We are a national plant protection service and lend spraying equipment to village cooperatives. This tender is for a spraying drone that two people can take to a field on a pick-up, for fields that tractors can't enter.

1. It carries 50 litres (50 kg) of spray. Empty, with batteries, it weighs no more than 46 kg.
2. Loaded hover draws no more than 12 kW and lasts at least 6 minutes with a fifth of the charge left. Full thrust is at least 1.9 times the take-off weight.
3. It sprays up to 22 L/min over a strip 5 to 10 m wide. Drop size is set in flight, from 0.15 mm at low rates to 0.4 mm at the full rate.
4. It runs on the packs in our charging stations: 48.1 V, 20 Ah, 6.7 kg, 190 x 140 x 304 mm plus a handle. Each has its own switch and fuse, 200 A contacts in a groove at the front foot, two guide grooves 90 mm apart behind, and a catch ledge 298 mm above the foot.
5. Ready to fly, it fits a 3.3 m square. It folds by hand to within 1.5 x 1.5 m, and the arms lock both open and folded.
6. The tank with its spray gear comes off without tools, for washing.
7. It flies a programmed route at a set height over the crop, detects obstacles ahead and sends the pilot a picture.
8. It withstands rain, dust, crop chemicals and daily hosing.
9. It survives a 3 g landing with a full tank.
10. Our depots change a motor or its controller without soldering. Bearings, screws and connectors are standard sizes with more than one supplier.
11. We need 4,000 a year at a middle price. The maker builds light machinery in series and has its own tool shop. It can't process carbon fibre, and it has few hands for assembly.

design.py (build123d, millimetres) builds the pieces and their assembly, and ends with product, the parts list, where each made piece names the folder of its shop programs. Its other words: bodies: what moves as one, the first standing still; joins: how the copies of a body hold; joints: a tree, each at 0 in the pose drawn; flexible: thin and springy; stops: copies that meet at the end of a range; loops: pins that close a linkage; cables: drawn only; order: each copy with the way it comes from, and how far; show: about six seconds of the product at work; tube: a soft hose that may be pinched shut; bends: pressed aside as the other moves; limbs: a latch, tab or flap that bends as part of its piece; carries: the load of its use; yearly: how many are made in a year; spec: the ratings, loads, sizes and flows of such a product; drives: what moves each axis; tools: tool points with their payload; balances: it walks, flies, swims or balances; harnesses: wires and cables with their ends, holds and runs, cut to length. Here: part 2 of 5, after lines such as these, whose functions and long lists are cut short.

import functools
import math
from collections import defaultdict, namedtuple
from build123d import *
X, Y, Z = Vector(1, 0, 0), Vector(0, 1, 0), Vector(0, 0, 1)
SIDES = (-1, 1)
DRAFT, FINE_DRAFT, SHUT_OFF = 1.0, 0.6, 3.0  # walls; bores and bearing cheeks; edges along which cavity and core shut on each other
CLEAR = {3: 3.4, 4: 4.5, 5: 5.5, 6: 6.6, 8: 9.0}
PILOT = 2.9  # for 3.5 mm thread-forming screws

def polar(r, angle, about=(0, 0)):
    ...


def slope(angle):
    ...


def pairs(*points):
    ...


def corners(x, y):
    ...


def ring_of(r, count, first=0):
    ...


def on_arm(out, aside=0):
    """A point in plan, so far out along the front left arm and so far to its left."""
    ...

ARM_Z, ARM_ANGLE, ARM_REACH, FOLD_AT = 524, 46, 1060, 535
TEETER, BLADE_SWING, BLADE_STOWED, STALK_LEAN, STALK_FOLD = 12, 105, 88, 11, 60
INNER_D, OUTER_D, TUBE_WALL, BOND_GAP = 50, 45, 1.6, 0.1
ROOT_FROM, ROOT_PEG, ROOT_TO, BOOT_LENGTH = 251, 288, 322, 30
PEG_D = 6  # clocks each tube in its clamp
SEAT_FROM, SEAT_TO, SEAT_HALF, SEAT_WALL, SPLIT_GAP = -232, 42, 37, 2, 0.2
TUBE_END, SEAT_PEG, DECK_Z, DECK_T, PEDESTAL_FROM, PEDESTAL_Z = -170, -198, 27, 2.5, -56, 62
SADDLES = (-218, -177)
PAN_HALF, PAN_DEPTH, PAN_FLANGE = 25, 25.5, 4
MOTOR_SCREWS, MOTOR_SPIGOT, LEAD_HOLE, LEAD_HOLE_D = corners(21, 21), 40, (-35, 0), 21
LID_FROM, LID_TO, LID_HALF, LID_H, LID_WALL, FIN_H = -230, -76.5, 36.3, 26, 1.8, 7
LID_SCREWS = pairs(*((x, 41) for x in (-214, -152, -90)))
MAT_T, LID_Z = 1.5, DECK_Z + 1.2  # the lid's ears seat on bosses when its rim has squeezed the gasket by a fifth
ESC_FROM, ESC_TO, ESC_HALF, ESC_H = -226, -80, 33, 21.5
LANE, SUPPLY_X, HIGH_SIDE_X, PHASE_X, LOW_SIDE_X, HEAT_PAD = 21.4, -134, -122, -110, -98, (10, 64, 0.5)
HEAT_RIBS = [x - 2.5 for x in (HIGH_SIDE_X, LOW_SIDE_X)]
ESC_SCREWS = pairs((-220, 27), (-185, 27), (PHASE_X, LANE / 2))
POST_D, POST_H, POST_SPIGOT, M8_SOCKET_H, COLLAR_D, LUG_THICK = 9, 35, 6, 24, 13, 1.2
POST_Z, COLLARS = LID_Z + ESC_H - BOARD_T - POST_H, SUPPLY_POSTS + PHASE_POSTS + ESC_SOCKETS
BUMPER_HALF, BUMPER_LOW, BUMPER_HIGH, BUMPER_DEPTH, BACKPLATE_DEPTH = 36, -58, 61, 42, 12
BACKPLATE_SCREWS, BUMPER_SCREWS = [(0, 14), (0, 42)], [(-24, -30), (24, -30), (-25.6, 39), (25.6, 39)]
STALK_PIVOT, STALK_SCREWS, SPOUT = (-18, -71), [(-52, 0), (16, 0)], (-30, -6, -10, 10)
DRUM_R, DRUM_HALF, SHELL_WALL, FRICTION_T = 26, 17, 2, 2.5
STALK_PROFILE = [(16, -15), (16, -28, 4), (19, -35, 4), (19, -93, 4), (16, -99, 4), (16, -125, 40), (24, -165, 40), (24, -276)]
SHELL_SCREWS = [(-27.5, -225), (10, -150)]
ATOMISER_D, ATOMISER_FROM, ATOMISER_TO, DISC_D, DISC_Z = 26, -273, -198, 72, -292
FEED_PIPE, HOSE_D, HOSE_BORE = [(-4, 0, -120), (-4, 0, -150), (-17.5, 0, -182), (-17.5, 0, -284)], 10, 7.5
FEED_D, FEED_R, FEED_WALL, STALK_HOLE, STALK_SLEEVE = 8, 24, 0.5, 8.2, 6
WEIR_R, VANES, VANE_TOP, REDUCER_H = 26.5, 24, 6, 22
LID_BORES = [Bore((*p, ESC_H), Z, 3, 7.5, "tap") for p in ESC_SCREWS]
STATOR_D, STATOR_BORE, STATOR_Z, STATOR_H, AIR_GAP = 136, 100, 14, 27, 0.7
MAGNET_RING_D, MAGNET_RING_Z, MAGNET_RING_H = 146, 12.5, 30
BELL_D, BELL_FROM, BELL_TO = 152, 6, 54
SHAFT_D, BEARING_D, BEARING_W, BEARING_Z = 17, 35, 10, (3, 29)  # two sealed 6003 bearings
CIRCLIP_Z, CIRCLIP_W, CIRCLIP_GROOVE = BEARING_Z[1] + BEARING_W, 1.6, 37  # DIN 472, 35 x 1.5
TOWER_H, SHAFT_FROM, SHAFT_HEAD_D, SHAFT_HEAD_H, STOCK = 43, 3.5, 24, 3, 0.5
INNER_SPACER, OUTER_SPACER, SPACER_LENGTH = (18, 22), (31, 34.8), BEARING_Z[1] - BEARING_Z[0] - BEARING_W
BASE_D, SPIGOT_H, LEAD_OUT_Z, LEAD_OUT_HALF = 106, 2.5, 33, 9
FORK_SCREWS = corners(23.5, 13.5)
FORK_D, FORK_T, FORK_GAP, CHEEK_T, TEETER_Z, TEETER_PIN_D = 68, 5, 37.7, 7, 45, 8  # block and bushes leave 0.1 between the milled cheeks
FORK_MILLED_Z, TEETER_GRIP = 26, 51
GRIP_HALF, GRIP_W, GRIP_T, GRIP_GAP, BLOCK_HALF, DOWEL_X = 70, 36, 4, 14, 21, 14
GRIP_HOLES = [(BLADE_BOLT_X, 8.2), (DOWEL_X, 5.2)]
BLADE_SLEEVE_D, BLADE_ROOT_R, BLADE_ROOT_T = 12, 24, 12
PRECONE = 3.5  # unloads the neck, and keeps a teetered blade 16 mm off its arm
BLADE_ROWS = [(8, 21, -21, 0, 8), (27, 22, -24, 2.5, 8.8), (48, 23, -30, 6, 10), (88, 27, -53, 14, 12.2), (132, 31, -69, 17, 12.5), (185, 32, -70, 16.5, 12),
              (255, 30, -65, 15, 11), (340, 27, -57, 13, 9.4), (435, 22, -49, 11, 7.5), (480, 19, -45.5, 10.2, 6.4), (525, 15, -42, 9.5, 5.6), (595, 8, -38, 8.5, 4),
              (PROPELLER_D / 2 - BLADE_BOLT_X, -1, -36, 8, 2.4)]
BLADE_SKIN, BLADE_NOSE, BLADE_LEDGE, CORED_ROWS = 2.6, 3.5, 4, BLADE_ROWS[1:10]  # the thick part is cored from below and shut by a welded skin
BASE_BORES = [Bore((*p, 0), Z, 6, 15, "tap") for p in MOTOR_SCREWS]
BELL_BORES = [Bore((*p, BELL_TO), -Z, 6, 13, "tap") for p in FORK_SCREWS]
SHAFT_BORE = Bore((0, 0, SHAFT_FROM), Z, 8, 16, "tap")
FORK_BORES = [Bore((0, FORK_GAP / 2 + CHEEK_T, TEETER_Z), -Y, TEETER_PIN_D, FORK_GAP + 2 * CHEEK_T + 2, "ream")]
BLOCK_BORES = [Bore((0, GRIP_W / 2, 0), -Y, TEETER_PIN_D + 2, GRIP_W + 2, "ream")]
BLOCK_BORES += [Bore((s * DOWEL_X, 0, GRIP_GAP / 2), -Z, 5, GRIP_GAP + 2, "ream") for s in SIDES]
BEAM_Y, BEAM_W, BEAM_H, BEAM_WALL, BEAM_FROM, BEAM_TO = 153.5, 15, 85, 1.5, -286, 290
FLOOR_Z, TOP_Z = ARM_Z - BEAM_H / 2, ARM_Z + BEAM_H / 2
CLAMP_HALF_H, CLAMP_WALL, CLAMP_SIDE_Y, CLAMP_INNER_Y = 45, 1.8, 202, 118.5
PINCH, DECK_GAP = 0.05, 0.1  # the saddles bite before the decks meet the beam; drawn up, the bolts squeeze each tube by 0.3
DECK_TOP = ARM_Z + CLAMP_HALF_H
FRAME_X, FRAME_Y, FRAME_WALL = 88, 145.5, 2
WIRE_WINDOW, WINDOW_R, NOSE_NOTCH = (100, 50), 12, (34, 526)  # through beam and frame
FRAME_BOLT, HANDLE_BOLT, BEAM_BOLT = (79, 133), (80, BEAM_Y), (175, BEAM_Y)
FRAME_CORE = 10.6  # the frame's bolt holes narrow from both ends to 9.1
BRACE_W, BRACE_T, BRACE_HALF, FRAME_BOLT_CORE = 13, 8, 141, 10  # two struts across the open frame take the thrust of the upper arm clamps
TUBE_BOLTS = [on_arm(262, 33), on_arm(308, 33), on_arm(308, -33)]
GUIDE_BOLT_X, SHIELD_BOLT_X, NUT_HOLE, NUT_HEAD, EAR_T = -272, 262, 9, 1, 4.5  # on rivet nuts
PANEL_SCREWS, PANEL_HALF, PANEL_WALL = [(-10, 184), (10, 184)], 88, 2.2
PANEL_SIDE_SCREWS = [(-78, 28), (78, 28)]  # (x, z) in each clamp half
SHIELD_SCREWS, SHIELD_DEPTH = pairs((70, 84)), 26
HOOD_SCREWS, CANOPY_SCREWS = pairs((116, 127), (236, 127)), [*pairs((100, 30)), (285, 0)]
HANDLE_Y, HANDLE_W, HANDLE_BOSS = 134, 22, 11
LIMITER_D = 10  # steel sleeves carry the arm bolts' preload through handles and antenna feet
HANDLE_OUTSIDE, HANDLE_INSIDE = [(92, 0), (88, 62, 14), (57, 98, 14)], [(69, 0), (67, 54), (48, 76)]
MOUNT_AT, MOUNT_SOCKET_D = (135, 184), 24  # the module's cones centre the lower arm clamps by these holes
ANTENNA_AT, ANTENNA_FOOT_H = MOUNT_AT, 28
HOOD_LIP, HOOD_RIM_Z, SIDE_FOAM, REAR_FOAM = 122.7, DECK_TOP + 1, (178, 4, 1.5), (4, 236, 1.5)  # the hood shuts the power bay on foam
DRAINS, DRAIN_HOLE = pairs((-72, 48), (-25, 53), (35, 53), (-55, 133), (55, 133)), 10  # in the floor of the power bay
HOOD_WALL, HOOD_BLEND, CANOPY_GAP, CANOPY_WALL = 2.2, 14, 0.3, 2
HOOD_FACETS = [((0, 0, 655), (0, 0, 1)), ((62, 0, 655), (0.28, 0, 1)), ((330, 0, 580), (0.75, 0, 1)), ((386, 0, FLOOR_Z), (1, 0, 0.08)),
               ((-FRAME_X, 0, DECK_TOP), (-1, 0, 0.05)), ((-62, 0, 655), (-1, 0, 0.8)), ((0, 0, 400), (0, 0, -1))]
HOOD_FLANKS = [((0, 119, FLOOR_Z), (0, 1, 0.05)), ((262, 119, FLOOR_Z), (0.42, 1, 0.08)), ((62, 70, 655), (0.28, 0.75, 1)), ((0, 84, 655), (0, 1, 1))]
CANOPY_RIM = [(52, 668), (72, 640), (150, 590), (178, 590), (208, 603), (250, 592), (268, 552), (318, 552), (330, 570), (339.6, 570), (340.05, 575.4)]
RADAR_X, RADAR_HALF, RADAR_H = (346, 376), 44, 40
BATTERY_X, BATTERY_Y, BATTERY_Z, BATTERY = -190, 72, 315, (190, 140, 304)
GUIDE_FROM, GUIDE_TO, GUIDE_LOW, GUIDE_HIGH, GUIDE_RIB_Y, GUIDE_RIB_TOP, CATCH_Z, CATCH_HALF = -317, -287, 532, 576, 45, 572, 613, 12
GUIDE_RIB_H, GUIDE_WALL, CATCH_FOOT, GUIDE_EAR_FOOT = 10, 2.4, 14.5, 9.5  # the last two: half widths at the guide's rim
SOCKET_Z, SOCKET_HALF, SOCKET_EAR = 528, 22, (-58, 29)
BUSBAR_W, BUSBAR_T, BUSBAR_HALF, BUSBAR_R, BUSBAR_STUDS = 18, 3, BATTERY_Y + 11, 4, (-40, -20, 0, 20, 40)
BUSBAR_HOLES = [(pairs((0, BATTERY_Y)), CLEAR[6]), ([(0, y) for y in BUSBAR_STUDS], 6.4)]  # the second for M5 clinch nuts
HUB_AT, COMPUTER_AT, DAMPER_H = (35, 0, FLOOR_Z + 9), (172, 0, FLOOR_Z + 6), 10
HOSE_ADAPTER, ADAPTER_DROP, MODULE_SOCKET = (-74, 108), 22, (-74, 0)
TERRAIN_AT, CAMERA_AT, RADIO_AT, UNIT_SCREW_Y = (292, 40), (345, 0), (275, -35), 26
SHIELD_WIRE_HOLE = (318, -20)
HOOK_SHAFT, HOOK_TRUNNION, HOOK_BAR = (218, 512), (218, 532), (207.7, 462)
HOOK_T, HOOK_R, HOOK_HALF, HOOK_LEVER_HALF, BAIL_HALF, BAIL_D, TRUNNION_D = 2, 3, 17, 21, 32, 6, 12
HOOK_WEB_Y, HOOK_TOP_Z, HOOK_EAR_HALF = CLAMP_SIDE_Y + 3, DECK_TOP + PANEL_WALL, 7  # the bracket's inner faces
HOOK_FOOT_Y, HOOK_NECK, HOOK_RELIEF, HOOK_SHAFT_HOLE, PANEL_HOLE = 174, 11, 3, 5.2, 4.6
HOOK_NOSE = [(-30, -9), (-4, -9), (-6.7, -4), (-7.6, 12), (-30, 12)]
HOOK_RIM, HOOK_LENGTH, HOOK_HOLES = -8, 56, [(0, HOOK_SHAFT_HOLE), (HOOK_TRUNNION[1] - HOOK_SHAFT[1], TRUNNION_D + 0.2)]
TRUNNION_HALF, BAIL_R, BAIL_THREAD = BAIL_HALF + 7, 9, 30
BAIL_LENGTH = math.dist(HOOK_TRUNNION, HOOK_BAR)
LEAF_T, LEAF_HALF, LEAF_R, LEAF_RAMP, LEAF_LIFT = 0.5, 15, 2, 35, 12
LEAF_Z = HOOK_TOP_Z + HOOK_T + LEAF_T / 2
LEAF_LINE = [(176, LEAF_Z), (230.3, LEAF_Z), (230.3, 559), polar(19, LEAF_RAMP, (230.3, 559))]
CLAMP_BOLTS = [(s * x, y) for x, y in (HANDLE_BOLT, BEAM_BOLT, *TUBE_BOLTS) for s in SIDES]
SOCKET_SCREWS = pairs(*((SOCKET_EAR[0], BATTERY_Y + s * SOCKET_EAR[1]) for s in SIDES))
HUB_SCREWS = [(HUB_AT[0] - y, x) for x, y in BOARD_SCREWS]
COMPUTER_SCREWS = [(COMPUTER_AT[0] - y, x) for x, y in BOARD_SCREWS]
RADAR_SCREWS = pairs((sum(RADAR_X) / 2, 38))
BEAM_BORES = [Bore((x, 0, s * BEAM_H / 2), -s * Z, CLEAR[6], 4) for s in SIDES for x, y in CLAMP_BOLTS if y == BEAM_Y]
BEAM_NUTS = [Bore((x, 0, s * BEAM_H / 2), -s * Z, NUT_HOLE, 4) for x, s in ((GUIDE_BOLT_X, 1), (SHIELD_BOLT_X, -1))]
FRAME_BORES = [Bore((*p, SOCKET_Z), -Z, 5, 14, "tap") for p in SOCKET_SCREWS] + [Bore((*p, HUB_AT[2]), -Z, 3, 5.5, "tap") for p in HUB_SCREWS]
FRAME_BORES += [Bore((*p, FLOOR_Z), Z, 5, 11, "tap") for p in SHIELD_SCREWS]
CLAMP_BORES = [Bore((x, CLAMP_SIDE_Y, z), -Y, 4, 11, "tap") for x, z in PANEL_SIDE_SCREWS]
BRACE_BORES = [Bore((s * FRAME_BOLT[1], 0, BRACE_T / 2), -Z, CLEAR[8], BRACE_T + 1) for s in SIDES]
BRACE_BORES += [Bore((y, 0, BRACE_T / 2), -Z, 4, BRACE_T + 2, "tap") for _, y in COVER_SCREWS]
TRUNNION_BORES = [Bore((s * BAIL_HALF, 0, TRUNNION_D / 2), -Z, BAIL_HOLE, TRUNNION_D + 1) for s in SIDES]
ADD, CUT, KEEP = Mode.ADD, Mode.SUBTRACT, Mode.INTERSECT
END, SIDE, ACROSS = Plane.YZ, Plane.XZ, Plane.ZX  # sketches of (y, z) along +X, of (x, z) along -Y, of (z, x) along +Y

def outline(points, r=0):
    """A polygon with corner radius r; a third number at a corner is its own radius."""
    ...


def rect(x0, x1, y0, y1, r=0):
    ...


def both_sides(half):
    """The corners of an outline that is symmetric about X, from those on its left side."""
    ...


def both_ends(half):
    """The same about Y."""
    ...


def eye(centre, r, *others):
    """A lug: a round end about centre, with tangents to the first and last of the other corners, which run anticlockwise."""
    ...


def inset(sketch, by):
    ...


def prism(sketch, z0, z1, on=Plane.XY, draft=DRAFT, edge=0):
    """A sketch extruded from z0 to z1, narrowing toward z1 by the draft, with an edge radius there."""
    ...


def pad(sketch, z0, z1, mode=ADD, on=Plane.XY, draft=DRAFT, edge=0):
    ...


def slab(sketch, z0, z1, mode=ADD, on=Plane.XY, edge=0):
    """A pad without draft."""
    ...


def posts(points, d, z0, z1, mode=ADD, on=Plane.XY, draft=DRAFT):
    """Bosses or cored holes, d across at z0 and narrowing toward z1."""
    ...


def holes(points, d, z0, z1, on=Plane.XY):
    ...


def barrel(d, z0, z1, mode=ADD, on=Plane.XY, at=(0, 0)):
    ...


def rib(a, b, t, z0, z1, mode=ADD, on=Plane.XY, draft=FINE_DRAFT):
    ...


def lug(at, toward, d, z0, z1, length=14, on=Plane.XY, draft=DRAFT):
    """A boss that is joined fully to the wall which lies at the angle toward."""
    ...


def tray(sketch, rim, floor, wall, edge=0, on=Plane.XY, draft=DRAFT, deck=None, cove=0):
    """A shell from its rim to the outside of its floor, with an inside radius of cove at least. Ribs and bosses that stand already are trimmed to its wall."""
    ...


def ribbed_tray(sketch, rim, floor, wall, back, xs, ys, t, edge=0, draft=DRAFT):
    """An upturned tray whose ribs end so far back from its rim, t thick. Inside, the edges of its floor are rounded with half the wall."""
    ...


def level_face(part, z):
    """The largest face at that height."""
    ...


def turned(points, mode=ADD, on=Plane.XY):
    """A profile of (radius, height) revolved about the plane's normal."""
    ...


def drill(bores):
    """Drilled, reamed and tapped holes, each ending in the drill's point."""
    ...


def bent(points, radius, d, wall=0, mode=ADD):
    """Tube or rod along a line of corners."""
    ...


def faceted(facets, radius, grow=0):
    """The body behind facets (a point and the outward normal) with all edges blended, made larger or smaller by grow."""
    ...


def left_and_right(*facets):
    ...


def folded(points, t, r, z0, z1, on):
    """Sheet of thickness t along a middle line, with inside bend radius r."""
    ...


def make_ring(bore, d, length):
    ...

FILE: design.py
def controller_lid_casting():
    """Finned case of the motor controller, which gives its heat to the rotor's wash: 60 W in hover, 100 W at the rated torque."""
    roof, (wide, long, _) = LID_H - LID_WALL, HEAT_PAD
    with BuildPart() as lid:
        for x in HEAT_RIBS:
            rib((x, -long), (x, long), wide + 0.4, roof + 0.5, ESC_H + 0.4, draft=2)  # squeezes the pad by a fifth
        tray(rect(LID_FROM, LID_TO, -LID_HALF, LID_HALF, 6), 0, LID_H, LID_WALL, edge=4, draft=1.5)
        for x, y in LID_SCREWS:
            lug((x, y), -90 if y > 0 else 90, 9, 0, 3, 5.8, draft=2)
        for y in range(-27, 28, 9):
            pad(rect(LID_FROM + 8, LID_TO - 7, y - 1.3, y + 1.3), LID_H, LID_H + FIN_H, draft=3)
        posts(ESC_SCREWS, 7, LID_H, LID_H + FIN_H, draft=3)
        posts(ESC_SCREWS, 6.6, roof, ESC_H, draft=3)
        posts(LID_SCREWS, CLEAR[3] + 0.2, 0, 3, CUT, draft=2)
    return lid.part


def make_controller_lid():
    with BuildPart() as lid:
        add(controller_lid_casting())
        drill(LID_BORES)
    return lid.part


def make_controller_gasket():
    """Seals the lid's rim. Its collars seal, steady and insulate the posts and sockets in the deck."""
    with BuildPart() as gasket:
        slab(rect(LID_FROM - 0.4, LID_TO + 0.4, -LID_HALF - 0.4, LID_HALF + 0.4, 6.4), 0, MAT_T)
        posts(COLLARS, COLLAR_D + 0.4, 0, -DECK_T, draft=2)
        holes(COLLARS, POST_D - 0.4, -DECK_T, MAT_T)
        holes([(SADDLES[0], 0)], 9.5, 0, MAT_T)
    return gasket.part


def bumper_outline():
    return outline(both_ends([(BUMPER_HALF - 3, BUMPER_LOW), (BUMPER_HALF, BUMPER_HIGH)]), 14)


def make_backplate():
    with BuildPart() as plate:
        tray(bumper_outline(), BACKPLATE_DEPTH, 0, 2.2, cove=1.1)
        posts(BUMPER_SCREWS, 8.8, 1, 38)
        posts(BUMPER_SCREWS, 5, 0, 23, CUT)
        posts(BUMPER_SCREWS, PILOT + 0.1, 38, 25.5, CUT, draft=FINE_DRAFT)
        holes(BACKPLATE_SCREWS, CLEAR[4], 0, 3)
    return plate.part


def make_bumper():
    """The red arm-end cover, with a sunk panel between its rails."""
    seat = 38 - BACKPLATE_DEPTH
    with BuildPart() as bumper:
        pad(rect(-15.5, 15.5, -46, 47, 8), BUMPER_DEPTH, BUMPER_DEPTH - 8, draft=25, edge=3)
        for x, y in BUMPER_SCREWS:
            lug((x, y), 0 if x > 0 else 180, 11.6, BUMPER_DEPTH, seat)
        tray(bumper_outline(), 0, BUMPER_DEPTH, 2, edge=8, draft=3)
        pad(rect(-13.3, 13.3, -43.8, 44.8, 6), BUMPER_DEPTH, BUMPER_DEPTH - 6, CUT, draft=25, edge=1)
        for z, r in ((BUMPER_DEPTH - 2, 1), (BUMPER_DEPTH, 3)):  # the panel's rim, inside and outside
            fillet(level_face(bumper, z).inner_wires()[0].edges(), r)
        posts(BUMPER_SCREWS, 8, BUMPER_DEPTH, seat + 2, CUT)
        holes(BUMPER_SCREWS, 3.9, seat, seat + 2)
    return bumper.part


# ======================================================================== Spray stalks
def make_stalk_bracket():
    """A fork under the rear pan. Hose and wires pass through its spout, which also stops the stalk."""
    inside, top = DRUM_HALF + FRICTION_T - 0.9, -PAN_DEPTH  # the cheeks squeeze the rubber washers by 0.4
    with BuildPart() as cheek:
        pad(rect(-60, 30, inside, inside + 4.8), top, -100, draft=FINE_DRAFT)
        slab(eye(STALK_PIVOT, 21, (7, top), (-43, top)), -40, 40, KEEP, SIDE)
    with BuildPart() as bracket:
        pad(outline(both_sides([(24, 7), (10, 24), (-46, 24), (-60, 7)]), 4), top, top - 3.5)
        add(cheek.part)
        add(cheek.part.mirror(SIDE))
        pad(rect(*SPOUT, 3), top, STALK_PIVOT[1] + 18, draft=FINE_DRAFT)
        roots = [e for root in level_face(bracket, top - 3.5).inner_wires() for e in root.edges()]
        fillet([e for e in roots if abs(e.center().Y) < inside + 1], 1.8)
        pad(inset(rect(*SPOUT, 5), 1.8), top, STALK_PIVOT[1] + 18, CUT, draft=FINE_DRAFT)
        posts(STALK_SCREWS, CLEAR[5] + 0.1, top, top - 3.5, CUT)
        holes([STALK_PIVOT], STALK_HOLE, -30, 30, SIDE)
    return bracket.part


def stalk_body(wall):
    """The left half of the stalk, or the room inside it."""
    (r0, z0), *middle, (r1, z1) = STALK_PROFILE
    with BuildPart() as body:
        turned([(0, z0), (r0 - wall, z0), *((r - wall, z, blend) for r, z, blend in middle), (r1 - wall, z1 + wall, 4 - wall), (0, z1 + wall - 2)])
        split(bisect_by=ACROSS)
        turned([(0, 0), (DRUM_R - wall, 0), (DRUM_R - wall - 0.5, DRUM_HALF - wall, SHELL_WALL - wall / 2), (0, DRUM_HALF - wall)], on=ACROSS)
    return body.part


def spout_slot():
    """The opening in the drum's rim that the spout sweeps as the stalk folds."""
    half, first, last = (SPOUT[1] - SPOUT[0]) / 2 + 0.05, 90 - STALK_LEAN, 90 - STALK_LEAN + STALK_FOLD
    return outline([polar(half, first - 90, polar(15, first)), polar(half, first - 90, polar(50, first)),
                    polar(half, last + 90, polar(50, last)), polar(half, last + 90, polar(15, last)), polar(15, (first + last) / 2)])


def stalk_openings():
    """What motor, shaft, feed pipe and spout take out of the left shell."""
    x, _, tip = FEED_PIPE[-1]
    rounds = [(0, ATOMISER_D, ATOMISER_FROM), (0, 12, tip), (x, FEED_D, tip)]
    crank = Solid.make_cylinder(FEED_D / 2, 30, Plane(FEED_PIPE[1], z_dir=Vector(FEED_PIPE[2]) - Vector(FEED_PIPE[1])))
    slot = prism(spout_slot(), 0, -SPOUT[3] - 0.5, SIDE, SHUT_OFF)
    return [*(Solid.make_cylinder(d / 2, ATOMISER_TO - z, Plane((at, 0, z))) for at, d, z in rounds), crank, slot]


def stalk_shell(takes_heads):
    bosses, root = [(z, x) for x, z in SHELL_SCREWS], STALK_PROFILE[-1][0] - SHELL_WALL - 0.2
    with BuildPart() as spine:  # a rib along the motor, with rounded roots
        slab(outline(both_ends([(0.75, 8), (0.9, root, 1), (3.5, root), (3.5, root + 1)])), ATOMISER_FROM - 8, ATOMISER_TO + 7)
        split(bisect_by=Plane((0, root, ATOMISER_TO + 6), z_dir=(0, slope(DRAFT), -1)))
    with BuildPart() as room:
        add(stalk_body(SHELL_WALL))
        posts([(0, 0)], 13, DRUM_HALF, DRUM_HALF - 9, CUT, ACROSS)
        fillet(room.faces().filter_by(SIDE).sort_by(Axis.Y)[-1].inner_wires()[0].edges(), SHELL_WALL / 2)
        for z in (ATOMISER_FROM + 8, ATOMISER_TO - 8):  # saddles of the motor
            rib((z, -30), (z, 30), 2, 30, 0, CUT, ACROSS)
        crank = (FEED_PIPE[1][2] + FEED_PIPE[2][2]) / 2
        rib((crank, -30), (crank, -2), 2, 30, 0, CUT, ACROSS)  # saddle of the feed pipe
        saddles = [f for f in room.faces() if abs(f.normal_at().Z) > 0.999 and ATOMISER_FROM < f.center().Z < crank + 2]
        fillet([e for f in saddles for e in f.edges() if e.length > 1.05 * (e @ 1 - e @ 0).length], SHELL_WALL / 2)
        add(spine.part, mode=CUT)
        posts(bosses[1:], 11 if takes_heads else 7.6, 24, 0, CUT, ACROSS, FINE_DRAFT)
    with BuildPart() as shell:
        add(stalk_body(0))
        lug(bosses[0], 90, 7.6, 0, 3 if takes_heads else 11, 9, ACROSS)
        add(room.part, mode=CUT)
        add(stalk_openings(), mode=CUT)
        posts([(0, 0)], 7, DRUM_HALF, DRUM_HALF - 9, CUT, ACROSS, 0)  # for an M6 insert
        if takes_heads:
            holes(bosses, 3.9, 0, 3, ACROSS)
            posts(bosses[1:], 7.6, 24, 3, CUT, ACROSS, FINE_DRAFT)
        else:
            posts(bosses, PILOT + 0.1, 0, 15, CUT, ACROSS, FINE_DRAFT)
    return shell.part


def make_stalk_left():
    return stalk_shell(False)


def make_stalk_right():
    with BuildPart() as shell:
        mirror(stalk_shell(True), about=SIDE)
    return shell.part


def make_feed_pipe():
    with BuildPart() as pipe:
        bent(FEED_PIPE, FEED_R, FEED_D, FEED_WALL)
    return pipe.part


def make_atomiser_disc():
    """The jet spreads round behind a slotted weir, and vanes throw it to a toothed rim. The hub slides on the flat of the motor's shaft, up to a collar."""
    teeth = 48
    with BuildPart() as vane:
        pad(outline([polar(WEIR_R, -5.8), polar(WEIR_R + 1.6, -5.8), (WEIR_R + 1.6, -0.7), (DISC_D / 2 - 3, -0.7), (DISC_D / 2 - 3, 0.7), (WEIR_R + 1.6, 0.7),
                     polar(WEIR_R + 1.6, 5.8), polar(WEIR_R, 5.8)]), 2, VANE_TOP)
    with BuildPart() as disc:
        slab(outline([polar(DISC_D / 2 - 1.6 * (k % 2), 180 * k / teeth) for k in range(2 * teeth)]), 0, 2)
        posts([(0, 0)], 9, 2, 14)
        with PolarLocations(0, VANES):
            add(vane.part)
        slab(flatted(4.04, 1.53), 0, 7, CUT)
        pad(flatted(4.3, 1.67), 14, 7, CUT, draft=FINE_DRAFT)
    return disc.part


def make_atomiser_cover():
    """Roofs the vanes, so that all the liquid leaves at the rim. Its lip centres in the weir."""
    rim, lip = DISC_D / 2 - 2, WEIR_R - 0.2
    with BuildPart() as cover:
        turned([(rim, 0), (rim, 1.5), (lip - 0.6, 1.5, 1), (lip - 2, 5), (lip - 3.4, 5), (lip - 1.3, -0.8), (lip, -0.8), (lip, 0)])
    return cover.part


def flatted(d, flat):
    with BuildSketch(mode=Mode.PRIVATE) as section:
        Circle(d / 2)
        add(rect(flat, d, -d, d), mode=CUT)
    return section.sketch


# ======================================================================== Lift motors and propellers
@functools.cache
def motor_base_casting():
    seat, bore = STATOR_BORE / 2 + STOCK, BEARING_D / 2 - STOCK
    with BuildPart() as base:
        turned([(14.6, -SPIGOT_H), (MOTOR_SPIGOT / 2 + 0.4, -SPIGOT_H), (MOTOR_SPIGOT / 2 + 0.6, -STOCK), (BASE_D / 2, -STOCK),
                (BASE_D / 2 - 0.3, STATOR_Z + STOCK), (seat + 0.4, STATOR_Z + STOCK),
                (seat, STATOR_Z + STATOR_H), (47.9, STATOR_Z + STATOR_H), (47.2, 3.2), (46.2, 2.2), (22.8, 2.2), (21.8, 3.2), (21, TOWER_H), (bore, TOWER_H),
                (bore - 0.7, BEARING_Z[0] + STOCK), (15, BEARING_Z[0] + STOCK)])
        for angle in range(45, 360, 90):
            rib(polar(20, angle), polar(49, angle), 3, 1, 13, draft=1.5)
        posts(MOTOR_SCREWS, 12, 1, 13)
        posts(MOTOR_SCREWS, 4.6, 13, -STOCK, CUT, draft=1.5)
        pad(rect(-60, -40, -LEAD_OUT_HALF - 0.7, LEAD_OUT_HALF + 0.7), STATOR_Z + STATOR_H, LEAD_OUT_Z - 0.5, CUT, draft=3)  # keys the stator by its lead-out
        posts(ring_of(-LEAD_HOLE[0], 4), LEAD_HOLE_D, 3, -STOCK, CUT, draft=3)  # air inlets; the leads take one
    return base.part


def make_motor_base():
    with BuildPart() as base:
        add(motor_base_casting())
        turned([(MOTOR_SPIGOT / 2 - 0.5, -SPIGOT_H), (MOTOR_SPIGOT / 2, 0.5 - SPIGOT_H), (MOTOR_SPIGOT / 2, 0), (BASE_D / 2 - STOCK, 0),
                (BASE_D / 2 - STOCK, TOWER_H), (60, TOWER_H), (60, -SPIGOT_H)], CUT)
        seat, top = STATOR_BORE / 2, STATOR_Z + STATOR_H
        turned([(seat - 0.5, top), (seat, top - 0.5), (seat, STATOR_Z), (60, STATOR_Z), (60, top)], CUT)
        turned([(0, BEARING_Z[0]), (BEARING_D / 2, BEARING_Z[0]), (BEARING_D / 2, TOWER_H - 0.5), (BEARING_D / 2 + 0.5, TOWER_H), (0, TOWER_H)], CUT)
        barrel(CIRCLIP_GROOVE, CIRCLIP_Z, CIRCLIP_Z + CIRCLIP_W, CUT)
        drill(BASE_BORES)
    return base.part


def bell_vents():
    return [prism(outline([polar(43, a - 18), polar(67, a - 21), polar(67, a), polar(67, a + 21), polar(43, a + 18)], 4), BELL_TO - 5.5, BELL_TO, draft=SHUT_OFF) for a in range(0, 360, 60)]


@functools.cache
def motor_bell_casting():
    r, seat, ledge, top = BELL_D / 2, MAGNET_RING_D / 2 - STOCK, MAGNET_RING_Z + MAGNET_RING_H - STOCK, BELL_TO
    with BuildPart() as bell:
        turned([(r, BELL_FROM), (r - 0.8, top - 5), (r - 2.8, top - 3), (37, top - 1), (36, top + STOCK), (7.6, top + STOCK), (8, CIRCLIP_Z - STOCK), (11.2, CIRCLIP_Z - STOCK),
                (11.4, TOWER_H), (13.5, TOWER_H + 2), (13.8, top - 4.2), (14.8, top - 3.2), (36, top - 3.2), (seat - 3.2, top - 5), (seat - 2.2, top - 6),
                (seat - 2, ledge), (seat - 0.6, ledge), (seat, BELL_FROM)])
        for angle in range(30, 360, 60):
            rib(polar(12, angle), polar(seat, angle), 3, top - 3.1, top - 7, draft=2)
        posts(FORK_SCREWS, 12, top - 2, TOWER_H + 1.5)
        posts(FORK_SCREWS, 4.6, TOWER_H + 1.5, top + STOCK, CUT, draft=1.5)
        add(bell_vents(), mode=CUT)
    return bell.part


def make_motor_bell():
    with BuildPart() as bell:
        add(motor_bell_casting())
        barrel(80, BELL_TO, BELL_TO + 1, CUT)
        barrel(26, CIRCLIP_Z - 1, CIRCLIP_Z, CUT)
        barrel(SHAFT_D, CIRCLIP_Z, BELL_TO, CUT)
        seat, ledge = MAGNET_RING_D / 2, MAGNET_RING_Z + MAGNET_RING_H
        turned([(60, BELL_FROM), (seat + 0.5, BELL_FROM), (seat, BELL_FROM + 0.5), (seat, ledge), (60, ledge)], CUT)
        drill(BELL_BORES)
    return bell.part


def shaft_profile():
    """From the tapped end to the head. The bell's seat is 0.04 tight."""
    r, top = SHAFT_D / 2, BELL_TO + SHAFT_HEAD_H
    return [(r - 0.5, SHAFT_FROM), (r, SHAFT_FROM + 0.8), (r, CIRCLIP_Z), (r + 0.02, CIRCLIP_Z + 1), (r + 0.02, BELL_TO), (SHAFT_HEAD_D / 2, BELL_TO), (SHAFT_HEAD_D / 2, top)]


def make_motor_shaft():
    with BuildPart() as shaft:
        turned([(0, SHAFT_FROM), *shaft_profile(), (0, BELL_TO + SHAFT_HEAD_H)])
        drill([SHAFT_BORE])
    return shaft.part


def make_inner_spacer():
    return make_ring(*INNER_SPACER, SPACER_LENGTH)


def make_outer_spacer():
    return make_ring(*OUTER_SPACER, SPACER_LENGTH)


def hub_fork_casting():
    def stop_z(x):
        return TEETER_Z - (GRIP_GAP / 2 + GRIP_T) / math.cos(math.radians(TEETER)) - x * slope(TEETER)
    with BuildPart() as cheek:
        pad(rect(-30, 30, FORK_GAP / 2 - 2 * STOCK, FORK_GAP / 2 + CHEEK_T), FORK_T, 70, draft=FINE_DRAFT)
        slab(eye((0, TEETER_Z), 14, (-17, 0), (17, 0)), -40, 40, KEEP, SIDE)
        pad(rect(-2, 2, FORK_GAP / 2 + 3, FORK_D / 2 - 2), FORK_T, 30, draft=2)
    with BuildPart() as stop:
        pad(rect(25, 31, -6, 6, 1.5), FORK_T, 35)
        slab(outline([(20, stop_z(20)), (40, stop_z(40)), (40, 40), (20, 40)]), -10, 10, CUT, SIDE)
    with BuildPart() as fork:
        posts([(0, 0)], FORK_D, 0, FORK_T, draft=3)
        with PolarLocations(0, 2):
            add(cheek.part)
            add(stop.part)
        posts([(0, 0)], SHAFT_HEAD_D + 0.3, 0, FORK_T, CUT)  # centres on the shaft's head
        posts(FORK_SCREWS, CLEAR[6] + 0.2, 0, FORK_T, CUT, draft=2)
    return fork.part


def make_hub_fork():
    with BuildPart() as fork:
        add(hub_fork_casting())
        slab(rect(-20, 20, -FORK_GAP / 2, FORK_GAP / 2), FORK_MILLED_Z, 70, CUT)
        drill(FORK_BORES)
    return fork.part


def make_teeter_block():
    with BuildPart() as block:
        Box(2 * BLOCK_HALF, GRIP_W, GRIP_GAP)
        drill(BLOCK_BORES)
    return block.part


def make_grip_plate():
    with BuildPart() as plate:
        with BuildSketch():
            SlotOverall(2 * GRIP_HALF, GRIP_W)
            for x, d in GRIP_HOLES:
                with GridLocations(2 * x, 0, 2, 1):
                    Circle(d / 2, mode=CUT)
        extrude(amount=GRIP_T)
    return plate.part


def make_teeter_damper():
    """A hollow rubber spring, squeezed into the fork's bore and under the lower grip plate."""
    top, foot = TEETER_Z - GRIP_GAP / 2 - GRIP_T + 0.6, SHAFT_HEAD_D / 2 + 0.45
    with BuildPart() as damper:
        turned([(7.5, SHAFT_HEAD_H), (foot, SHAFT_HEAD_H), (foot, FORK_T), (15, FORK_T), (8, top, 2), (0, top), (0, top - 7), (3, top - 7, 1)])
    return damper.part


def camber(row, f):
    """The point of a blade section's middle line at the share f of its chord. The camber rises with the pitch to 5%."""
    x, nose, tail, pitch, _ = row
    y = nose + (tail - nose) * f
    return Vector(x, y, max(x - BLADE_ROOT_R, 0) * slope(PRECONE) + y * slope(pitch) + (nose - tail) * min(pitch, 10) / 50 * f * (1 - f))


def on_blade(row, f, side, depth=0):
    """A point so deep under the upper (1) or lower (-1) face: the NACA four-digit thickness, with a trailing edge of 1 mm."""
    half = 5 * (row[4] - 0.3) * (0.2969 * f ** 0.5 - 0.126 * f - 0.3516 * f ** 2 + 0.2843 * f ** 3 - 0.1036 * f ** 4) + 0.5 * f
    return camber(row, f) + Z * side * (half - depth)


def aerofoil(row):
    shares = [(1 - k / 6) ** 2 for k in range(7)]
    points = [on_blade(row, f, 1) for f in shares] + [on_blade(row, f, -1) for f in shares[-2::-1]]
    return Face(Wire([Edge.make_spline(points, parameters=list(range(len(points)))), Edge.make_line(points[-1], points[0])]))


def blade_recess(rows, side, margin, draft=0):
    """What lies below the inside of the upper or the lower skin, from the solid nose back to where the blade is 6 thick."""
    sections = []
    for row in rows:
        chord = row[1] - row[2]
        first, last = (BLADE_NOSE + margin) / chord, 1.12 - 4.2 / row[4] - margin / chord
        roof = [on_blade(row, first + (last - first) * (k / 5) ** 1.4, side, BLADE_SKIN) for k in range(6)]
        feet = [p + Vector(0, s * slope(draft), -1) * 16 for p, s in ((roof[-1], -1), (roof[0], 1))]
        lean = slope(draft) * ((row is rows[0]) - (row is rows[-1]))
        roof, feet = ([p + X * lean * (p.Z - camber(row, 0.3).Z) for p in points] for points in (roof, feet))
        sections.append(Wire([Edge.make_spline(roof, parameters=list(range(6))), *Wire.make_polygon([roof[-1], *feet, roof[0]], close=False).edges()]))
    return Solid.make_loft(sections, ruled=True)


@functools.cache
def blade_outside():
    with BuildPart(mode=Mode.PRIVATE) as blade:
        loft([aerofoil(row) for row in BLADE_ROWS])
    return blade.part


@functools.cache
def make_blade_ccw():
    half = BLADE_ROOT_T / 2
    with BuildPart() as blade:
        add(blade_outside())
        add(blade_recess(CORED_ROWS, -1, 0), mode=CUT)
        add(blade_recess(CORED_ROWS[1:-1], 1, BLADE_LEDGE, 4), mode=CUT)
        turned([(0, -half), (BLADE_ROOT_R - 0.1, -half), (BLADE_ROOT_R, 0), (BLADE_ROOT_R - 0.1, half), (0, half)], on=Plane.XY.rotated((0, 0, 180)))
        for s in SIDES:  # the root is cored from both faces
            turned([(9.8, s * half), (10.1, s * 2.7), (20.7, s * 2.7), (21, s * half)], CUT)
        pad(outline([*(polar(20.4, a) for a in (60, 33, 6, -21)), (CORED_ROWS[0][0] + 1, -7), (CORED_ROWS[0][0] + 1, 17.6)]), -half - 1, -1, CUT, draft=2)
        barrel(BLADE_SLEEVE_D + 0.2, -half, half, CUT)
    return blade.part


@functools.cache
def make_blade_skin_ccw():
    with BuildPart() as skin:
        add(blade_outside())
        add(blade_recess(CORED_ROWS, -1, 0), mode=KEEP)
    return skin.part


def other_hand(piece):
    with BuildPart() as mirrored:
        mirror(piece, about=SIDE)
    return mirrored.part


def make_blade_cw():
    return other_hand(make_blade_ccw())


def make_blade_skin_cw():
    return other_hand(make_blade_skin_ccw())


# ======================================================================== Fuselage
def frame_outline():
    return rect(-FRAME_X, FRAME_X, -FRAME_Y, FRAME_Y, 6)


def frame_notches():
    """Open to the rim: the ways to arms and nose, and the seats of the battery sockets."""
    half, seat = WIRE_WINDOW[0] / 2 + 4, SOCKET_HALF + 2.3
    ways = [prism(rect(-half, half, s * FRAME_Y - 9, s * FRAME_Y + 9), TOP_Z, ARM_Z - WIRE_WINDOW[1] / 2, draft=3) for s in SIDES]
    ways.append(prism(rect(FRAME_X - 9, FRAME_X + 9, -NOSE_NOTCH[0], NOSE_NOTCH[0]), TOP_Z, NOSE_NOTCH[1], draft=3))
    return ways + [prism(rect(-FRAME_X - 9, -FRAME_X + 9, s * BATTERY_Y - seat, s * BATTERY_Y + seat), TOP_Z, SOCKET_Z, draft=SHUT_OFF) for s in SIDES]


@functools.cache
def centre_frame_casting():
    with BuildPart() as frame:
        for x, y in corners(*FRAME_BOLT):
            pad(rect(*sorted((x * 0.9, x * 1.3)), *sorted((y * 0.94, y * 1.2)), 7.5), FLOOR_Z, TOP_Z - BRACE_T, draft=FINE_DRAFT)
        posts(SOCKET_SCREWS, 9.8, FLOOR_Z, SOCKET_Z, draft=FINE_DRAFT)
        rib((SOCKET_EAR[0], -101), (SOCKET_EAR[0], 101), 2.6, FLOOR_Z, FLOOR_Z + 14, draft=1.5)
        for s in SIDES:
            rib((-FRAME_X, s * 62), (FRAME_X, s * 62), 2.4, FLOOR_Z, FLOOR_Z + 8, draft=2)
        posts(HUB_SCREWS, 7.5, FLOOR_Z, HUB_AT[2], draft=2)
        posts(SHIELD_SCREWS, 9.8, FLOOR_Z, FLOOR_Z + 17)
        tray(frame_outline(), TOP_Z, FLOOR_Z, FRAME_WALL, edge=3)
        add(frame_notches(), mode=CUT)
        for z in (FLOOR_Z, TOP_Z):
            posts(corners(*FRAME_BOLT), FRAME_CORE, z, ARM_Z, CUT)
        posts([*pairs(HOSE_ADAPTER), MODULE_SOCKET], 16.4, FLOOR_Z + FRAME_WALL, FLOOR_Z, CUT, draft=3)
        posts(DRAINS, DRAIN_HOLE, FLOOR_Z + FRAME_WALL, FLOOR_Z, CUT, draft=3)
    return frame.part


def make_centre_frame():
    with BuildPart() as frame:
        add(centre_frame_casting())
        drill(FRAME_BORES)
    return frame.part


def make_frame_brace():
    with BuildPart() as brace:
        Box(2 * BRACE_HALF, BRACE_W, BRACE_T)
        drill(BRACE_BORES)
    return brace.part


def box_section(w, h, wall, r):
    with BuildSketch(mode=Mode.PRIVATE) as section:
        RectangleRounded(w, h, r)
        RectangleRounded(w - 2 * wall, h - 2 * wall, r - wall, mode=CUT)
    return section.sketch

def make_beam():
    with BuildPart() as beam:
        slab(box_section(BEAM_W, BEAM_H, BEAM_WALL, 2), BEAM_FROM, BEAM_TO, on=END)
        with BuildSketch(SIDE):
            RectangleRounded(*WIRE_WINDOW, WINDOW_R)
        extrude(amount=BEAM_W, both=True, mode=CUT)
        drill(BEAM_BORES + BEAM_NUTS)
    return beam.part


def make_beam_plug():
    w, h = BEAM_W / 2, BEAM_H / 2
    with BuildPart() as plug:
        pad(rect(-w, w, -h, h, 2), 0, 2, edge=0.8)
        pad(inset(rect(-w, w, -h, h, 2.4), BEAM_WALL - 0.4), 0, -10, draft=3)  # 0.4 tight on each side, easing to a lead-in
        pad(rect(3.4 - w, w - 3.4, 3.4 - h, h - 3.4, 1), -10, 0, CUT)
    return plug.part


def clamp_outline():
    inner = BEAM_Y - BEAM_W / 2
    return outline(both_ends([(FRAME_X + 4, CLAMP_INNER_Y, 5), (FRAME_X + 5, inner, 12), (*on_arm(241.6, -40), 5), (*on_arm(ROOT_TO, -40), 6),
                              (*on_arm(ROOT_TO, 40), 6), (*on_arm(255, 40), 30), (100, CLAMP_SIDE_Y, 60)]))


def clamp_openings():
    """What the arm tubes and the beam take out of a clamp half."""
    tubes = [Solid.make_cylinder(INNER_D / 2, 90, Plane((*polar(ROOT_FROM - 0.5, a), -PINCH), z_dir=(*polar(1, a), 0))) for a in (ARM_ANGLE, 180 - ARM_ANGLE)]
    return [*tubes, prism(rect(-300, 300, 60, BEAM_Y + BEAM_W / 2 + 2.5), -1, BEAM_H / 2 + DECK_GAP, draft=SHUT_OFF)]


@functools.cache
def arm_clamp_casting():
    """One of four like halves. An upper and a lower one grip two arm tubes and lap over the beam and the centre frame."""
    edge = CLAMP_SIDE_Y - 1.6
    with BuildPart() as saddle:
        for out, aside in ((262, -12), (308, -40)):
            rib(on_arm(out, aside - 20), on_arm(out, 42), 4.4, CLAMP_HALF_H, 0)
        rib(on_arm(262), on_arm(ROOT_TO + 2), 3, CLAMP_HALF_H, 20)
        for at, toward in zip(TUBE_BOLTS, (90, 90, -90)):
            lug(at, ARM_ANGLE + toward, 12.6, CLAMP_HALF_H, 0, draft=FINE_DRAFT)
        rib((100, 160), (100, 210), 2.4, CLAMP_HALF_H, 33, draft=1.5)
        posts(PANEL_SCREWS[1:], 9.8, CLAMP_HALF_H, 35)
        x, z = PANEL_SIDE_SCREWS[1]
        lug((x, CLAMP_SIDE_Y - 4.5), 90, 8.4, CLAMP_HALF_H, z - 4.5, draft=FINE_DRAFT)
    with BuildPart() as clamp:
        add(saddle.part)
        add(saddle.part.mirror(END))
        tray(clamp_outline(), SPLIT_GAP, CLAMP_HALF_H, CLAMP_WALL, deck=CLAMP_HALF_H - BEAM_H / 2 - DECK_GAP)
        add(clamp_openings(), mode=CUT)
        slab(outline([(edge, CLAMP_HALF_H), (edge + 2, CLAMP_HALF_H), (edge + 2, CLAMP_HALF_H - 2)]), -PANEL_HALF - 1, PANEL_HALF + 1, CUT, END)  # clears the side panel's inside radius
        posts([polar(ROOT_PEG, a) for a in (ARM_ANGLE, 180 - ARM_ANGLE)], PEG_D + 0.5, CLAMP_HALF_H - 1, INNER_D / 2 - TUBE_WALL)
        posts(CLAMP_BOLTS, 7.5, SPLIT_GAP, CLAMP_HALF_H, CUT, draft=FINE_DRAFT)
        posts(both_ends([FRAME_BOLT]), FRAME_BOLT_CORE, SPLIT_GAP, CLAMP_HALF_H, CUT, draft=FINE_DRAFT)
        posts(PANEL_SCREWS, 3.7, CLAMP_HALF_H, 35, CUT)  # cored for thread-forming screws
        posts(both_ends([MOUNT_AT]), MOUNT_SOCKET_D + 0.1, BEAM_H / 2, CLAMP_HALF_H, CUT)  # above, they take the antenna's lead and a bung
        posts([(40, MOUNT_AT[1])], 5, BEAM_H / 2, CLAMP_HALF_H, CUT, draft=3)  # a drain below; above, the side panel covers it
    return clamp.part


def make_arm_clamp():
    with BuildPart() as clamp:
        add(arm_clamp_casting())
        drill(CLAMP_BORES)
    return clamp.part


def make_handle():
    """An arch, hollow from below, with a webbed tab to each of two beam bolts."""
    half, wall, toe = HANDLE_W / 2, 2.6, HANDLE_OUTSIDE[0][0]
    with BuildPart() as hollow:
        pad(rect(-120, 120, wall - half, half - wall), 0, 110, draft=FINE_DRAFT)
        slab(inset(outline(both_ends([(92.6, -10), *HANDLE_OUTSIDE[1:]])), wall), -half, half, KEEP, SIDE)
        for x in (-45, -15, 15, 45):
            rib((x, -half), (x, half), 2, 100, 70, CUT)
        slab(rect(-50, 50, -half, half), 0, 70, CUT)
        fillet([e for e in hollow.edges() if e.center().Z > 1 and (abs(e.center().Y) > 1 or abs(e.center().X) < 47 and e.center().Z > 90)
                and abs(e.center().Z - 70) > 1 and abs(abs(e.center().X) - 50) > 0.1], wall / 2)
    with BuildPart() as handle:
        pad(rect(-120, 120, -half, half), 0, 110, draft=FINE_DRAFT)
        slab(outline(both_ends(HANDLE_OUTSIDE)), -half, half, KEEP, SIDE)
        fillet([e for e in handle.edges() if e.center().Z > 1 and abs(e.center().Y) > 1], 4)
        pad(rect(toe - 2, toe, -4, 4), 0, 4, draft=FINE_DRAFT)  # an upright land for the gate
        for s in SIDES:
            x, y = s * HANDLE_BOLT[0], BEAM_Y - HANDLE_Y
            pad(eye((x, y), 8, (x - 10, half - 2), (x + 10, half - 2)), 0, 3.5)
            posts([(x, y)], 15.4, 3.5, HANDLE_BOSS)
            for web in (x - 4.5, x + 4.5):
                rib((web, half - 2), (web, y), wall, 3.5, HANDLE_BOSS)
            for z in (0, HANDLE_BOSS):
                posts([(x, y)], LIMITER_D + 0.03, z, HANDLE_BOSS / 2, CUT, draft=FINE_DRAFT)
        add(hollow.part, mode=CUT)
        slab(outline(both_ends(HANDLE_INSIDE)), -half, half, CUT, SIDE)
    return handle.part


def antenna_bracket():
    with BuildPart() as bracket:
        (x0, y0), (x1, y1), (x2, y2) = ANTENNA_AT, BEAM_BOLT, TUBE_BOLTS[0]
        pad(outline([(x0 - 21, y0 - 12, 14), (x1 - 4, y1 - 12, 7), (x1 + 12, y1 - 4, 7), (x2 + 7, y2 + 13, 7), (x0 - 21, y0 + 14, 14)]), 0, 3)
        posts([ANTENNA_AT], MOUNT_SOCKET_D + 10, 3, 4.2, draft=20)
        posts([ANTENNA_AT], 23, 3, ANTENNA_FOOT_H, draft=1.5)
        posts([ANTENNA_AT], 19, 0, ANTENNA_FOOT_H - 2.5, CUT, draft=1.5)
        posts([ANTENNA_AT], MOUNT_SOCKET_D + 5, 0, 1.2, CUT, draft=5)  # over the grommet
        holes([ANTENNA_AT], 8.3, 0, ANTENNA_FOOT_H)
        holes([BEAM_BOLT, TUBE_BOLTS[0]], LIMITER_D - 0.08, 0, 3)
    return bracket.part


def make_antenna_bracket_left():
    return antenna_bracket()


def make_antenna_bracket_right():
    with BuildPart() as bracket:
        mirror(antenna_bracket(), about=SIDE)
    return bracket.part


def panel_room():
    return prism(rect(-99, 99, 100, CLAMP_SIDE_Y + 1), ARM_Z - CLAMP_HALF_H, DECK_TOP, edge=PANEL_WALL / 2)


def make_side_panel():
    """Hides the seam of the arm clamps behind the module hook."""
    low, face = ARM_Z - CLAMP_HALF_H, CLAMP_SIDE_Y + 1 + PANEL_WALL
    with BuildPart() as panel:
        pad(rect(-PANEL_HALF, PANEL_HALF, 172, face), low, DECK_TOP + PANEL_WALL)
        fillet(panel.edges().group_by(Axis.Z)[-1].sort_by(Axis.Y)[-1], 2.5)
        for x in (-64, -56, -48, 48, 56, 64):
            pad(rect(x - 1.6, x + 1.6, face - 3, face + 2.5), low, DECK_TOP - 12, draft=FINE_DRAFT)
        add(panel_room(), mode=CUT)
        for x, z in PANEL_SIDE_SCREWS:  # pads against the lower clamp
            posts([(ARM_Z - z, x)], 10, face - 1.5, CLAMP_SIDE_Y - (z - 5) * slope(DRAFT), on=ACROSS, draft=5)
            holes([(ARM_Z + s * z, x) for s in SIDES], CLEAR[4], CLAMP_SIDE_Y - 2, face, ACROSS)
        holes(PANEL_SCREWS, PANEL_HOLE, DECK_TOP, DECK_TOP + PANEL_WALL)
    return panel.part


def make_hook_bracket():
    """Hardened stainless strap over the side panel, with two ears for the hook handle's shaft."""
    t, (y, z), web = HOOK_T, HOOK_SHAFT, HOOK_WEB_Y + HOOK_T / 2
    with BuildPart() as ears:
        folded(both_ends([(HOOK_HALF - t / 2, y + 7), (HOOK_HALF - t / 2, web)]), t, HOOK_R, z - HOOK_EAR_HALF, z + HOOK_EAR_HALF, Plane.XY)
        slab(outline([(200, z - 7), (y + 7, z - 7, 6), (y + 7, z + 7, 6), (200, z + 7)]), -30, 30, KEEP, END)
        holes([HOOK_SHAFT], HOOK_SHAFT_HOLE, -30, 30, END)
    with BuildPart() as bracket:
        folded([(HOOK_FOOT_Y, HOOK_TOP_Z + t / 2), (web, HOOK_TOP_Z + t / 2), (web, z + HOOK_EAR_HALF + HOOK_RELIEF)], t, HOOK_R, -HOOK_HALF, HOOK_HALF, END)
        slab(rect(-HOOK_NECK, HOOK_NECK, HOOK_WEB_Y, HOOK_WEB_Y + t), z, z + 12)  # neck between the bend reliefs
        add(ears.part)
        holes(PANEL_SCREWS, PANEL_HOLE, HOOK_TOP_Z, HOOK_TOP_Z + t)
    return bracket.part


def make_hook_handle():
    """About its shaft: Y along the handle, Z outward."""
    half = HOOK_LEVER_HALF
    with BuildPart() as handle:
        rib((-half, 36), (half, 36), 2, 10, HOOK_RIM)
        tray(rect(-half, half, -20, HOOK_LENGTH, 5), HOOK_RIM, 11.5, 3, edge=4, draft=FINE_DRAFT)
        pad(rect(-8, 8, 44, 47), 9, HOOK_WEB_Y + HOOK_T - HOOK_SHAFT[0], draft=FINE_DRAFT)  # rests on the bracket when shut
        slab(outline(HOOK_NOSE), -half, half, CUT, END)
        for y, d in HOOK_HOLES:
            holes([(y, 0)], d, -half, half, END)
    return handle.part


def make_hook_catch():
    with BuildPart() as catch:
        folded(LEAF_LINE, LEAF_T, LEAF_R, -LEAF_HALF, LEAF_HALF, END)
        holes(PANEL_SCREWS, PANEL_HOLE, LEAF_Z - 1, LEAF_Z + 1)
    return catch.part


def make_hook_trunnion():
    with BuildPart() as trunnion:
        barrel(TRUNNION_D, -TRUNNION_HALF, TRUNNION_HALF, on=END)
        drill(TRUNNION_BORES)
    return trunnion.part


def bail_line():
    return [(-BAIL_HALF, 0, 15), (-BAIL_HALF, 0, -BAIL_LENGTH), (BAIL_HALF, 0, -BAIL_LENGTH), (BAIL_HALF, 0, 15)]


def make_hook_bail():
    with BuildPart() as bail:
        bent(bail_line(), BAIL_R, BAIL_D)
    return bail.part


def guide_taper(half, top):
    """The width of a tongue or an ear, which narrows from the guide's rim upward."""
    return prism(rect(GUIDE_FROM, GUIDE_TO + 80, -half, half), GUIDE_LOW, top, draft=SHUT_OFF)


def make_battery_guide():
    """Closes the beams behind the batteries, whose grooves run and end on its ribs. Its two tongues snap over their ledges."""
    half, back, barb, seat = BEAM_Y + BEAM_W / 2 + 6, GUIDE_TO - 2, GUIDE_TO + 4, TOP_Z + NUT_HEAD

    def face(z):
        return GUIDE_TO + (z - GUIDE_LOW) * slope(FINE_DRAFT), z
    with BuildPart() as tongue:
        add(guide_taper(CATCH_FOOT, CATCH_Z + 14))
        slab(outline([(back, GUIDE_LOW), face(GUIDE_LOW), face(CATCH_Z), (barb, CATCH_Z), (barb, CATCH_Z + 1), (back + 2.5, CATCH_Z + 12), (back + 0.55, CATCH_Z + 12),
                      (back, GUIDE_HIGH - 3)]), -20, 20, KEEP, SIDE)
    with BuildPart() as ear:
        add(guide_taper(GUIDE_EAR_FOOT, seat))
        slab(outline([(back, GUIDE_LOW), face(GUIDE_LOW), face(seat), (back, seat)]), -20, 20, KEEP, SIDE)
        pad(eye((GUIDE_BOLT_X, 0), 7.5, (back, 7.5), (back, -7.5)), seat, seat + EAR_T)
        posts([(GUIDE_BOLT_X, 0)], CLEAR[6] + 0.1, seat, seat + EAR_T, CUT)
    with BuildPart() as runner:  # pointed, to find the battery's groove
        pad(outline(both_sides([(GUIDE_TO + GUIDE_RIB_H, 1.9), (GUIDE_TO, 1.9, 1), (GUIDE_TO, 4), (back, 4)])), GUIDE_LOW, GUIDE_RIB_TOP, draft=FINE_DRAFT)
        for at, out in (((GUIDE_TO + GUIDE_RIB_H - 2.5, 0), (3, 0)), ((0, 0.7), (0, 6)), ((0, -0.7), (0, -6))):
            split(bisect_by=Plane((*at, GUIDE_RIB_TOP), z_dir=(*out, 1)), keep=Keep.BOTTOM)
    with BuildPart() as guide:
        plan = rect(GUIDE_FROM, GUIDE_TO, -half, half, 5)
        ribbed_tray(plan, GUIDE_LOW, GUIDE_HIGH, GUIDE_WALL, 6, [], range(-135, 136, 45), 1.2, edge=3.2, draft=FINE_DRAFT)
        with Locations(pairs((0, BATTERY_Y - GUIDE_RIB_Y), (0, BATTERY_Y + GUIDE_RIB_Y))):
            add(runner.part)
        for _, y in pairs((0, BATTERY_Y - 7), (0, BATTERY_Y + 7)):  # fins that stop the tongues
            add(prism(rect(GUIDE_FROM + 5, back - 4, y - 1.4, y + 1.4), GUIDE_HIGH - 1, CATCH_Z - 8, draft=FINE_DRAFT)
                & prism(outline([(GUIDE_FROM + 1, GUIDE_HIGH - 1), (back, GUIDE_HIGH - 1), (back, CATCH_Z), (back - 6, CATCH_Z)]), -half, half, SIDE, 0))
        fillet([e for root in level_face(guide, GUIDE_HIGH).inner_wires() for e in root.edges()], 1)
        for feature, y in ((tongue, BATTERY_Y), (ear, BEAM_Y)):
            with Locations(pairs((0, y))):
                add(feature.part)
    return guide.part


def unit_screws(at):
    return [(at[0], at[1] + s * UNIT_SCREW_Y) for s in SIDES]


def make_bottom_shield():
    """The deck of the nose, with its skirt and ribs below."""
    low, wall = FLOOR_Z - SHIELD_DEPTH, 2.4
    edge = BEAM_Y + BEAM_W / 2 + 4
    with BuildPart() as shield:
        plan = outline(both_sides([(390, 60), (340, 96), (284, edge), (240, edge), (214, 142), (106, 142), (92, 114), (56, 114)]), 8)
        ribbed_tray(plan, low, FLOOR_Z, wall, 8, (82, 172, 249), (-100, 100), 1.5)
        posts(HOOD_SCREWS + unit_screws(RADIO_AT), 7.6, FLOOR_Z, FLOOR_Z - 12)
        posts(unit_screws(TERRAIN_AT) + unit_screws(CAMERA_AT), 7.6, FLOOR_Z, FLOOR_Z - 14)
        posts(pairs((SHIELD_BOLT_X, BEAM_Y)), 22, FLOOR_Z, FLOOR_Z - EAR_T)
        posts(COMPUTER_SCREWS, 8, FLOOR_Z, COMPUTER_AT[2])
        holes(COMPUTER_SCREWS, 4, FLOOR_Z, COMPUTER_AT[2])
        posts(HOOD_SCREWS + unit_screws(RADIO_AT), PILOT + 0.1, FLOOR_Z, FLOOR_Z - 12, CUT, draft=FINE_DRAFT)
        posts(unit_screws(TERRAIN_AT) + unit_screws(CAMERA_AT), PILOT + 0.1, FLOOR_Z - 14, FLOOR_Z - 2, CUT, draft=FINE_DRAFT)
        holes(pairs((SHIELD_BOLT_X, BEAM_Y)), CLEAR[6], FLOOR_Z - EAR_T, FLOOR_Z)
        posts(pairs((SHIELD_BOLT_X, BEAM_Y)), 14, FLOOR_Z, FLOOR_Z - NUT_HEAD, CUT)
        holes(SHIELD_SCREWS, CLEAR[5], FLOOR_Z - wall, FLOOR_Z)
        holes(RADAR_SCREWS, CLEAR[4], FLOOR_Z - wall, FLOOR_Z)
        holes([SHIELD_WIRE_HOLE], 18, FLOOR_Z - wall, FLOOR_Z)
    return shield.part


@functools.cache
def hood_body(grow):
    return faceted(HOOD_FACETS + left_and_right(*HOOD_FLANKS), HOOD_BLEND, grow)


def hood_top(x):
    (x0, _, z0), (fall, _, _) = HOOD_FACETS[1]
    return z0 - (x - x0) * fall


def under_hood():
    """What lies below the hood's stepped rim, and the radar's window."""
    rim = outline([(-200, HOOD_RIM_Z), (FRAME_X + 2, HOOD_RIM_Z), (FRAME_X + 6, FLOOR_Z), (500, FLOOR_Z), (500, 300), (-200, 300)])
    return [prism(rim, -200, 200, SIDE, 0), prism(rect(RADAR_X[1] - 6, 440, -RADAR_HALF - 2.7, RADAR_HALF + 2.7), FLOOR_Z, FLOOR_Z + RADAR_H - 4, draft=SHUT_OFF)]


def make_hood():
    with BuildPart() as cups:  # take the canopy's bosses
        for x, y in CANOPY_SCREWS:
            posts([(x, y)], 13.4, hood_top(x) + 6, hood_top(x) - 12)
        add(hood_body(-HOOD_WALL / 2), mode=KEEP)
    with BuildPart() as hood:
        add(hood_body(0))
        for x, y in HOOD_SCREWS:
            lug((x, y), -90 if y > 0 else 90, 14, FLOOR_Z, FLOOR_Z + 2.5)
        pad(rect(-FRAME_X - 0.4, FRAME_X + 2, -HOOD_LIP, HOOD_LIP, 1), HOOD_RIM_Z, HOOD_RIM_Z + HOOD_WALL, draft=3)
        fillet([e for e in level_face(hood, HOOD_RIM_Z + HOOD_WALL).edges() if hood_body(0).distance_to(e @ 0.5) < 0.01], HOOD_WALL / 2)
        add(hood_body(-HOOD_WALL), mode=CUT)
        add(cups.part)
        add(under_hood(), mode=CUT)
        pad(rect(-FRAME_X, 2 - FRAME_X, 1 - CLAMP_INNER_Y, CLAMP_INNER_Y - 1), HOOD_RIM_Z, HOOD_RIM_Z - DECK_TOP + TOP_Z, draft=2)  # down to the frame, between the arm clamps
        pad(rect(122, 262, -46, 46, 12), 670, 580, CUT)  # service opening under the canopy
        for x, y in CANOPY_SCREWS:
            posts([(x, y)], 9.4, hood_top(x) + 6, hood_top(x) - 10, CUT)
            holes([(x, y)], 3.9, hood_top(x) - 12, hood_top(x) - 10)
        holes(HOOD_SCREWS, 3.9, FLOOR_Z, FLOOR_Z + 2.5)
    return hood.part


def under_canopy():
    """All that lies below the rim. The nose keeps an upright land for the gate."""
    x, z = CANOPY_RIM[-1]
    land = prism(rect(x - 1, x, -8, 8), z, z - 3, draft=FINE_DRAFT)
    return prism(outline([(-200, CANOPY_RIM[0][1]), *CANOPY_RIM, (500, z), (500, 300), (-200, 300)]), -200, 200, SIDE, 0) - land


def make_canopy():
    with BuildPart() as canopy:
        for x, y in CANOPY_SCREWS:
            posts([(x, y)], 7.6, hood_top(x) + 6, hood_top(x) - 10)
        add(hood_body(CANOPY_GAP + CANOPY_WALL / 2), mode=KEEP)
        add(hood_body(CANOPY_GAP + CANOPY_WALL) - hood_body(CANOPY_GAP))
        add(under_canopy(), mode=CUT)
        for x, y in CANOPY_SCREWS:
            posts([(x, y)], PILOT, hood_top(x) - 10, hood_top(x) - 0.5, CUT, draft=FINE_DRAFT)
    return canopy.part


def make_busbar():
    with BuildPart() as bar:
        with BuildSketch():
            RectangleRounded(BUSBAR_W, 2 * BUSBAR_HALF, BUSBAR_R)
            for points, d in BUSBAR_HOLES:
                with Locations(points):
                    Circle(d / 2, mode=CUT)
        extrude(amount=BUSBAR_T)
    return bar.part
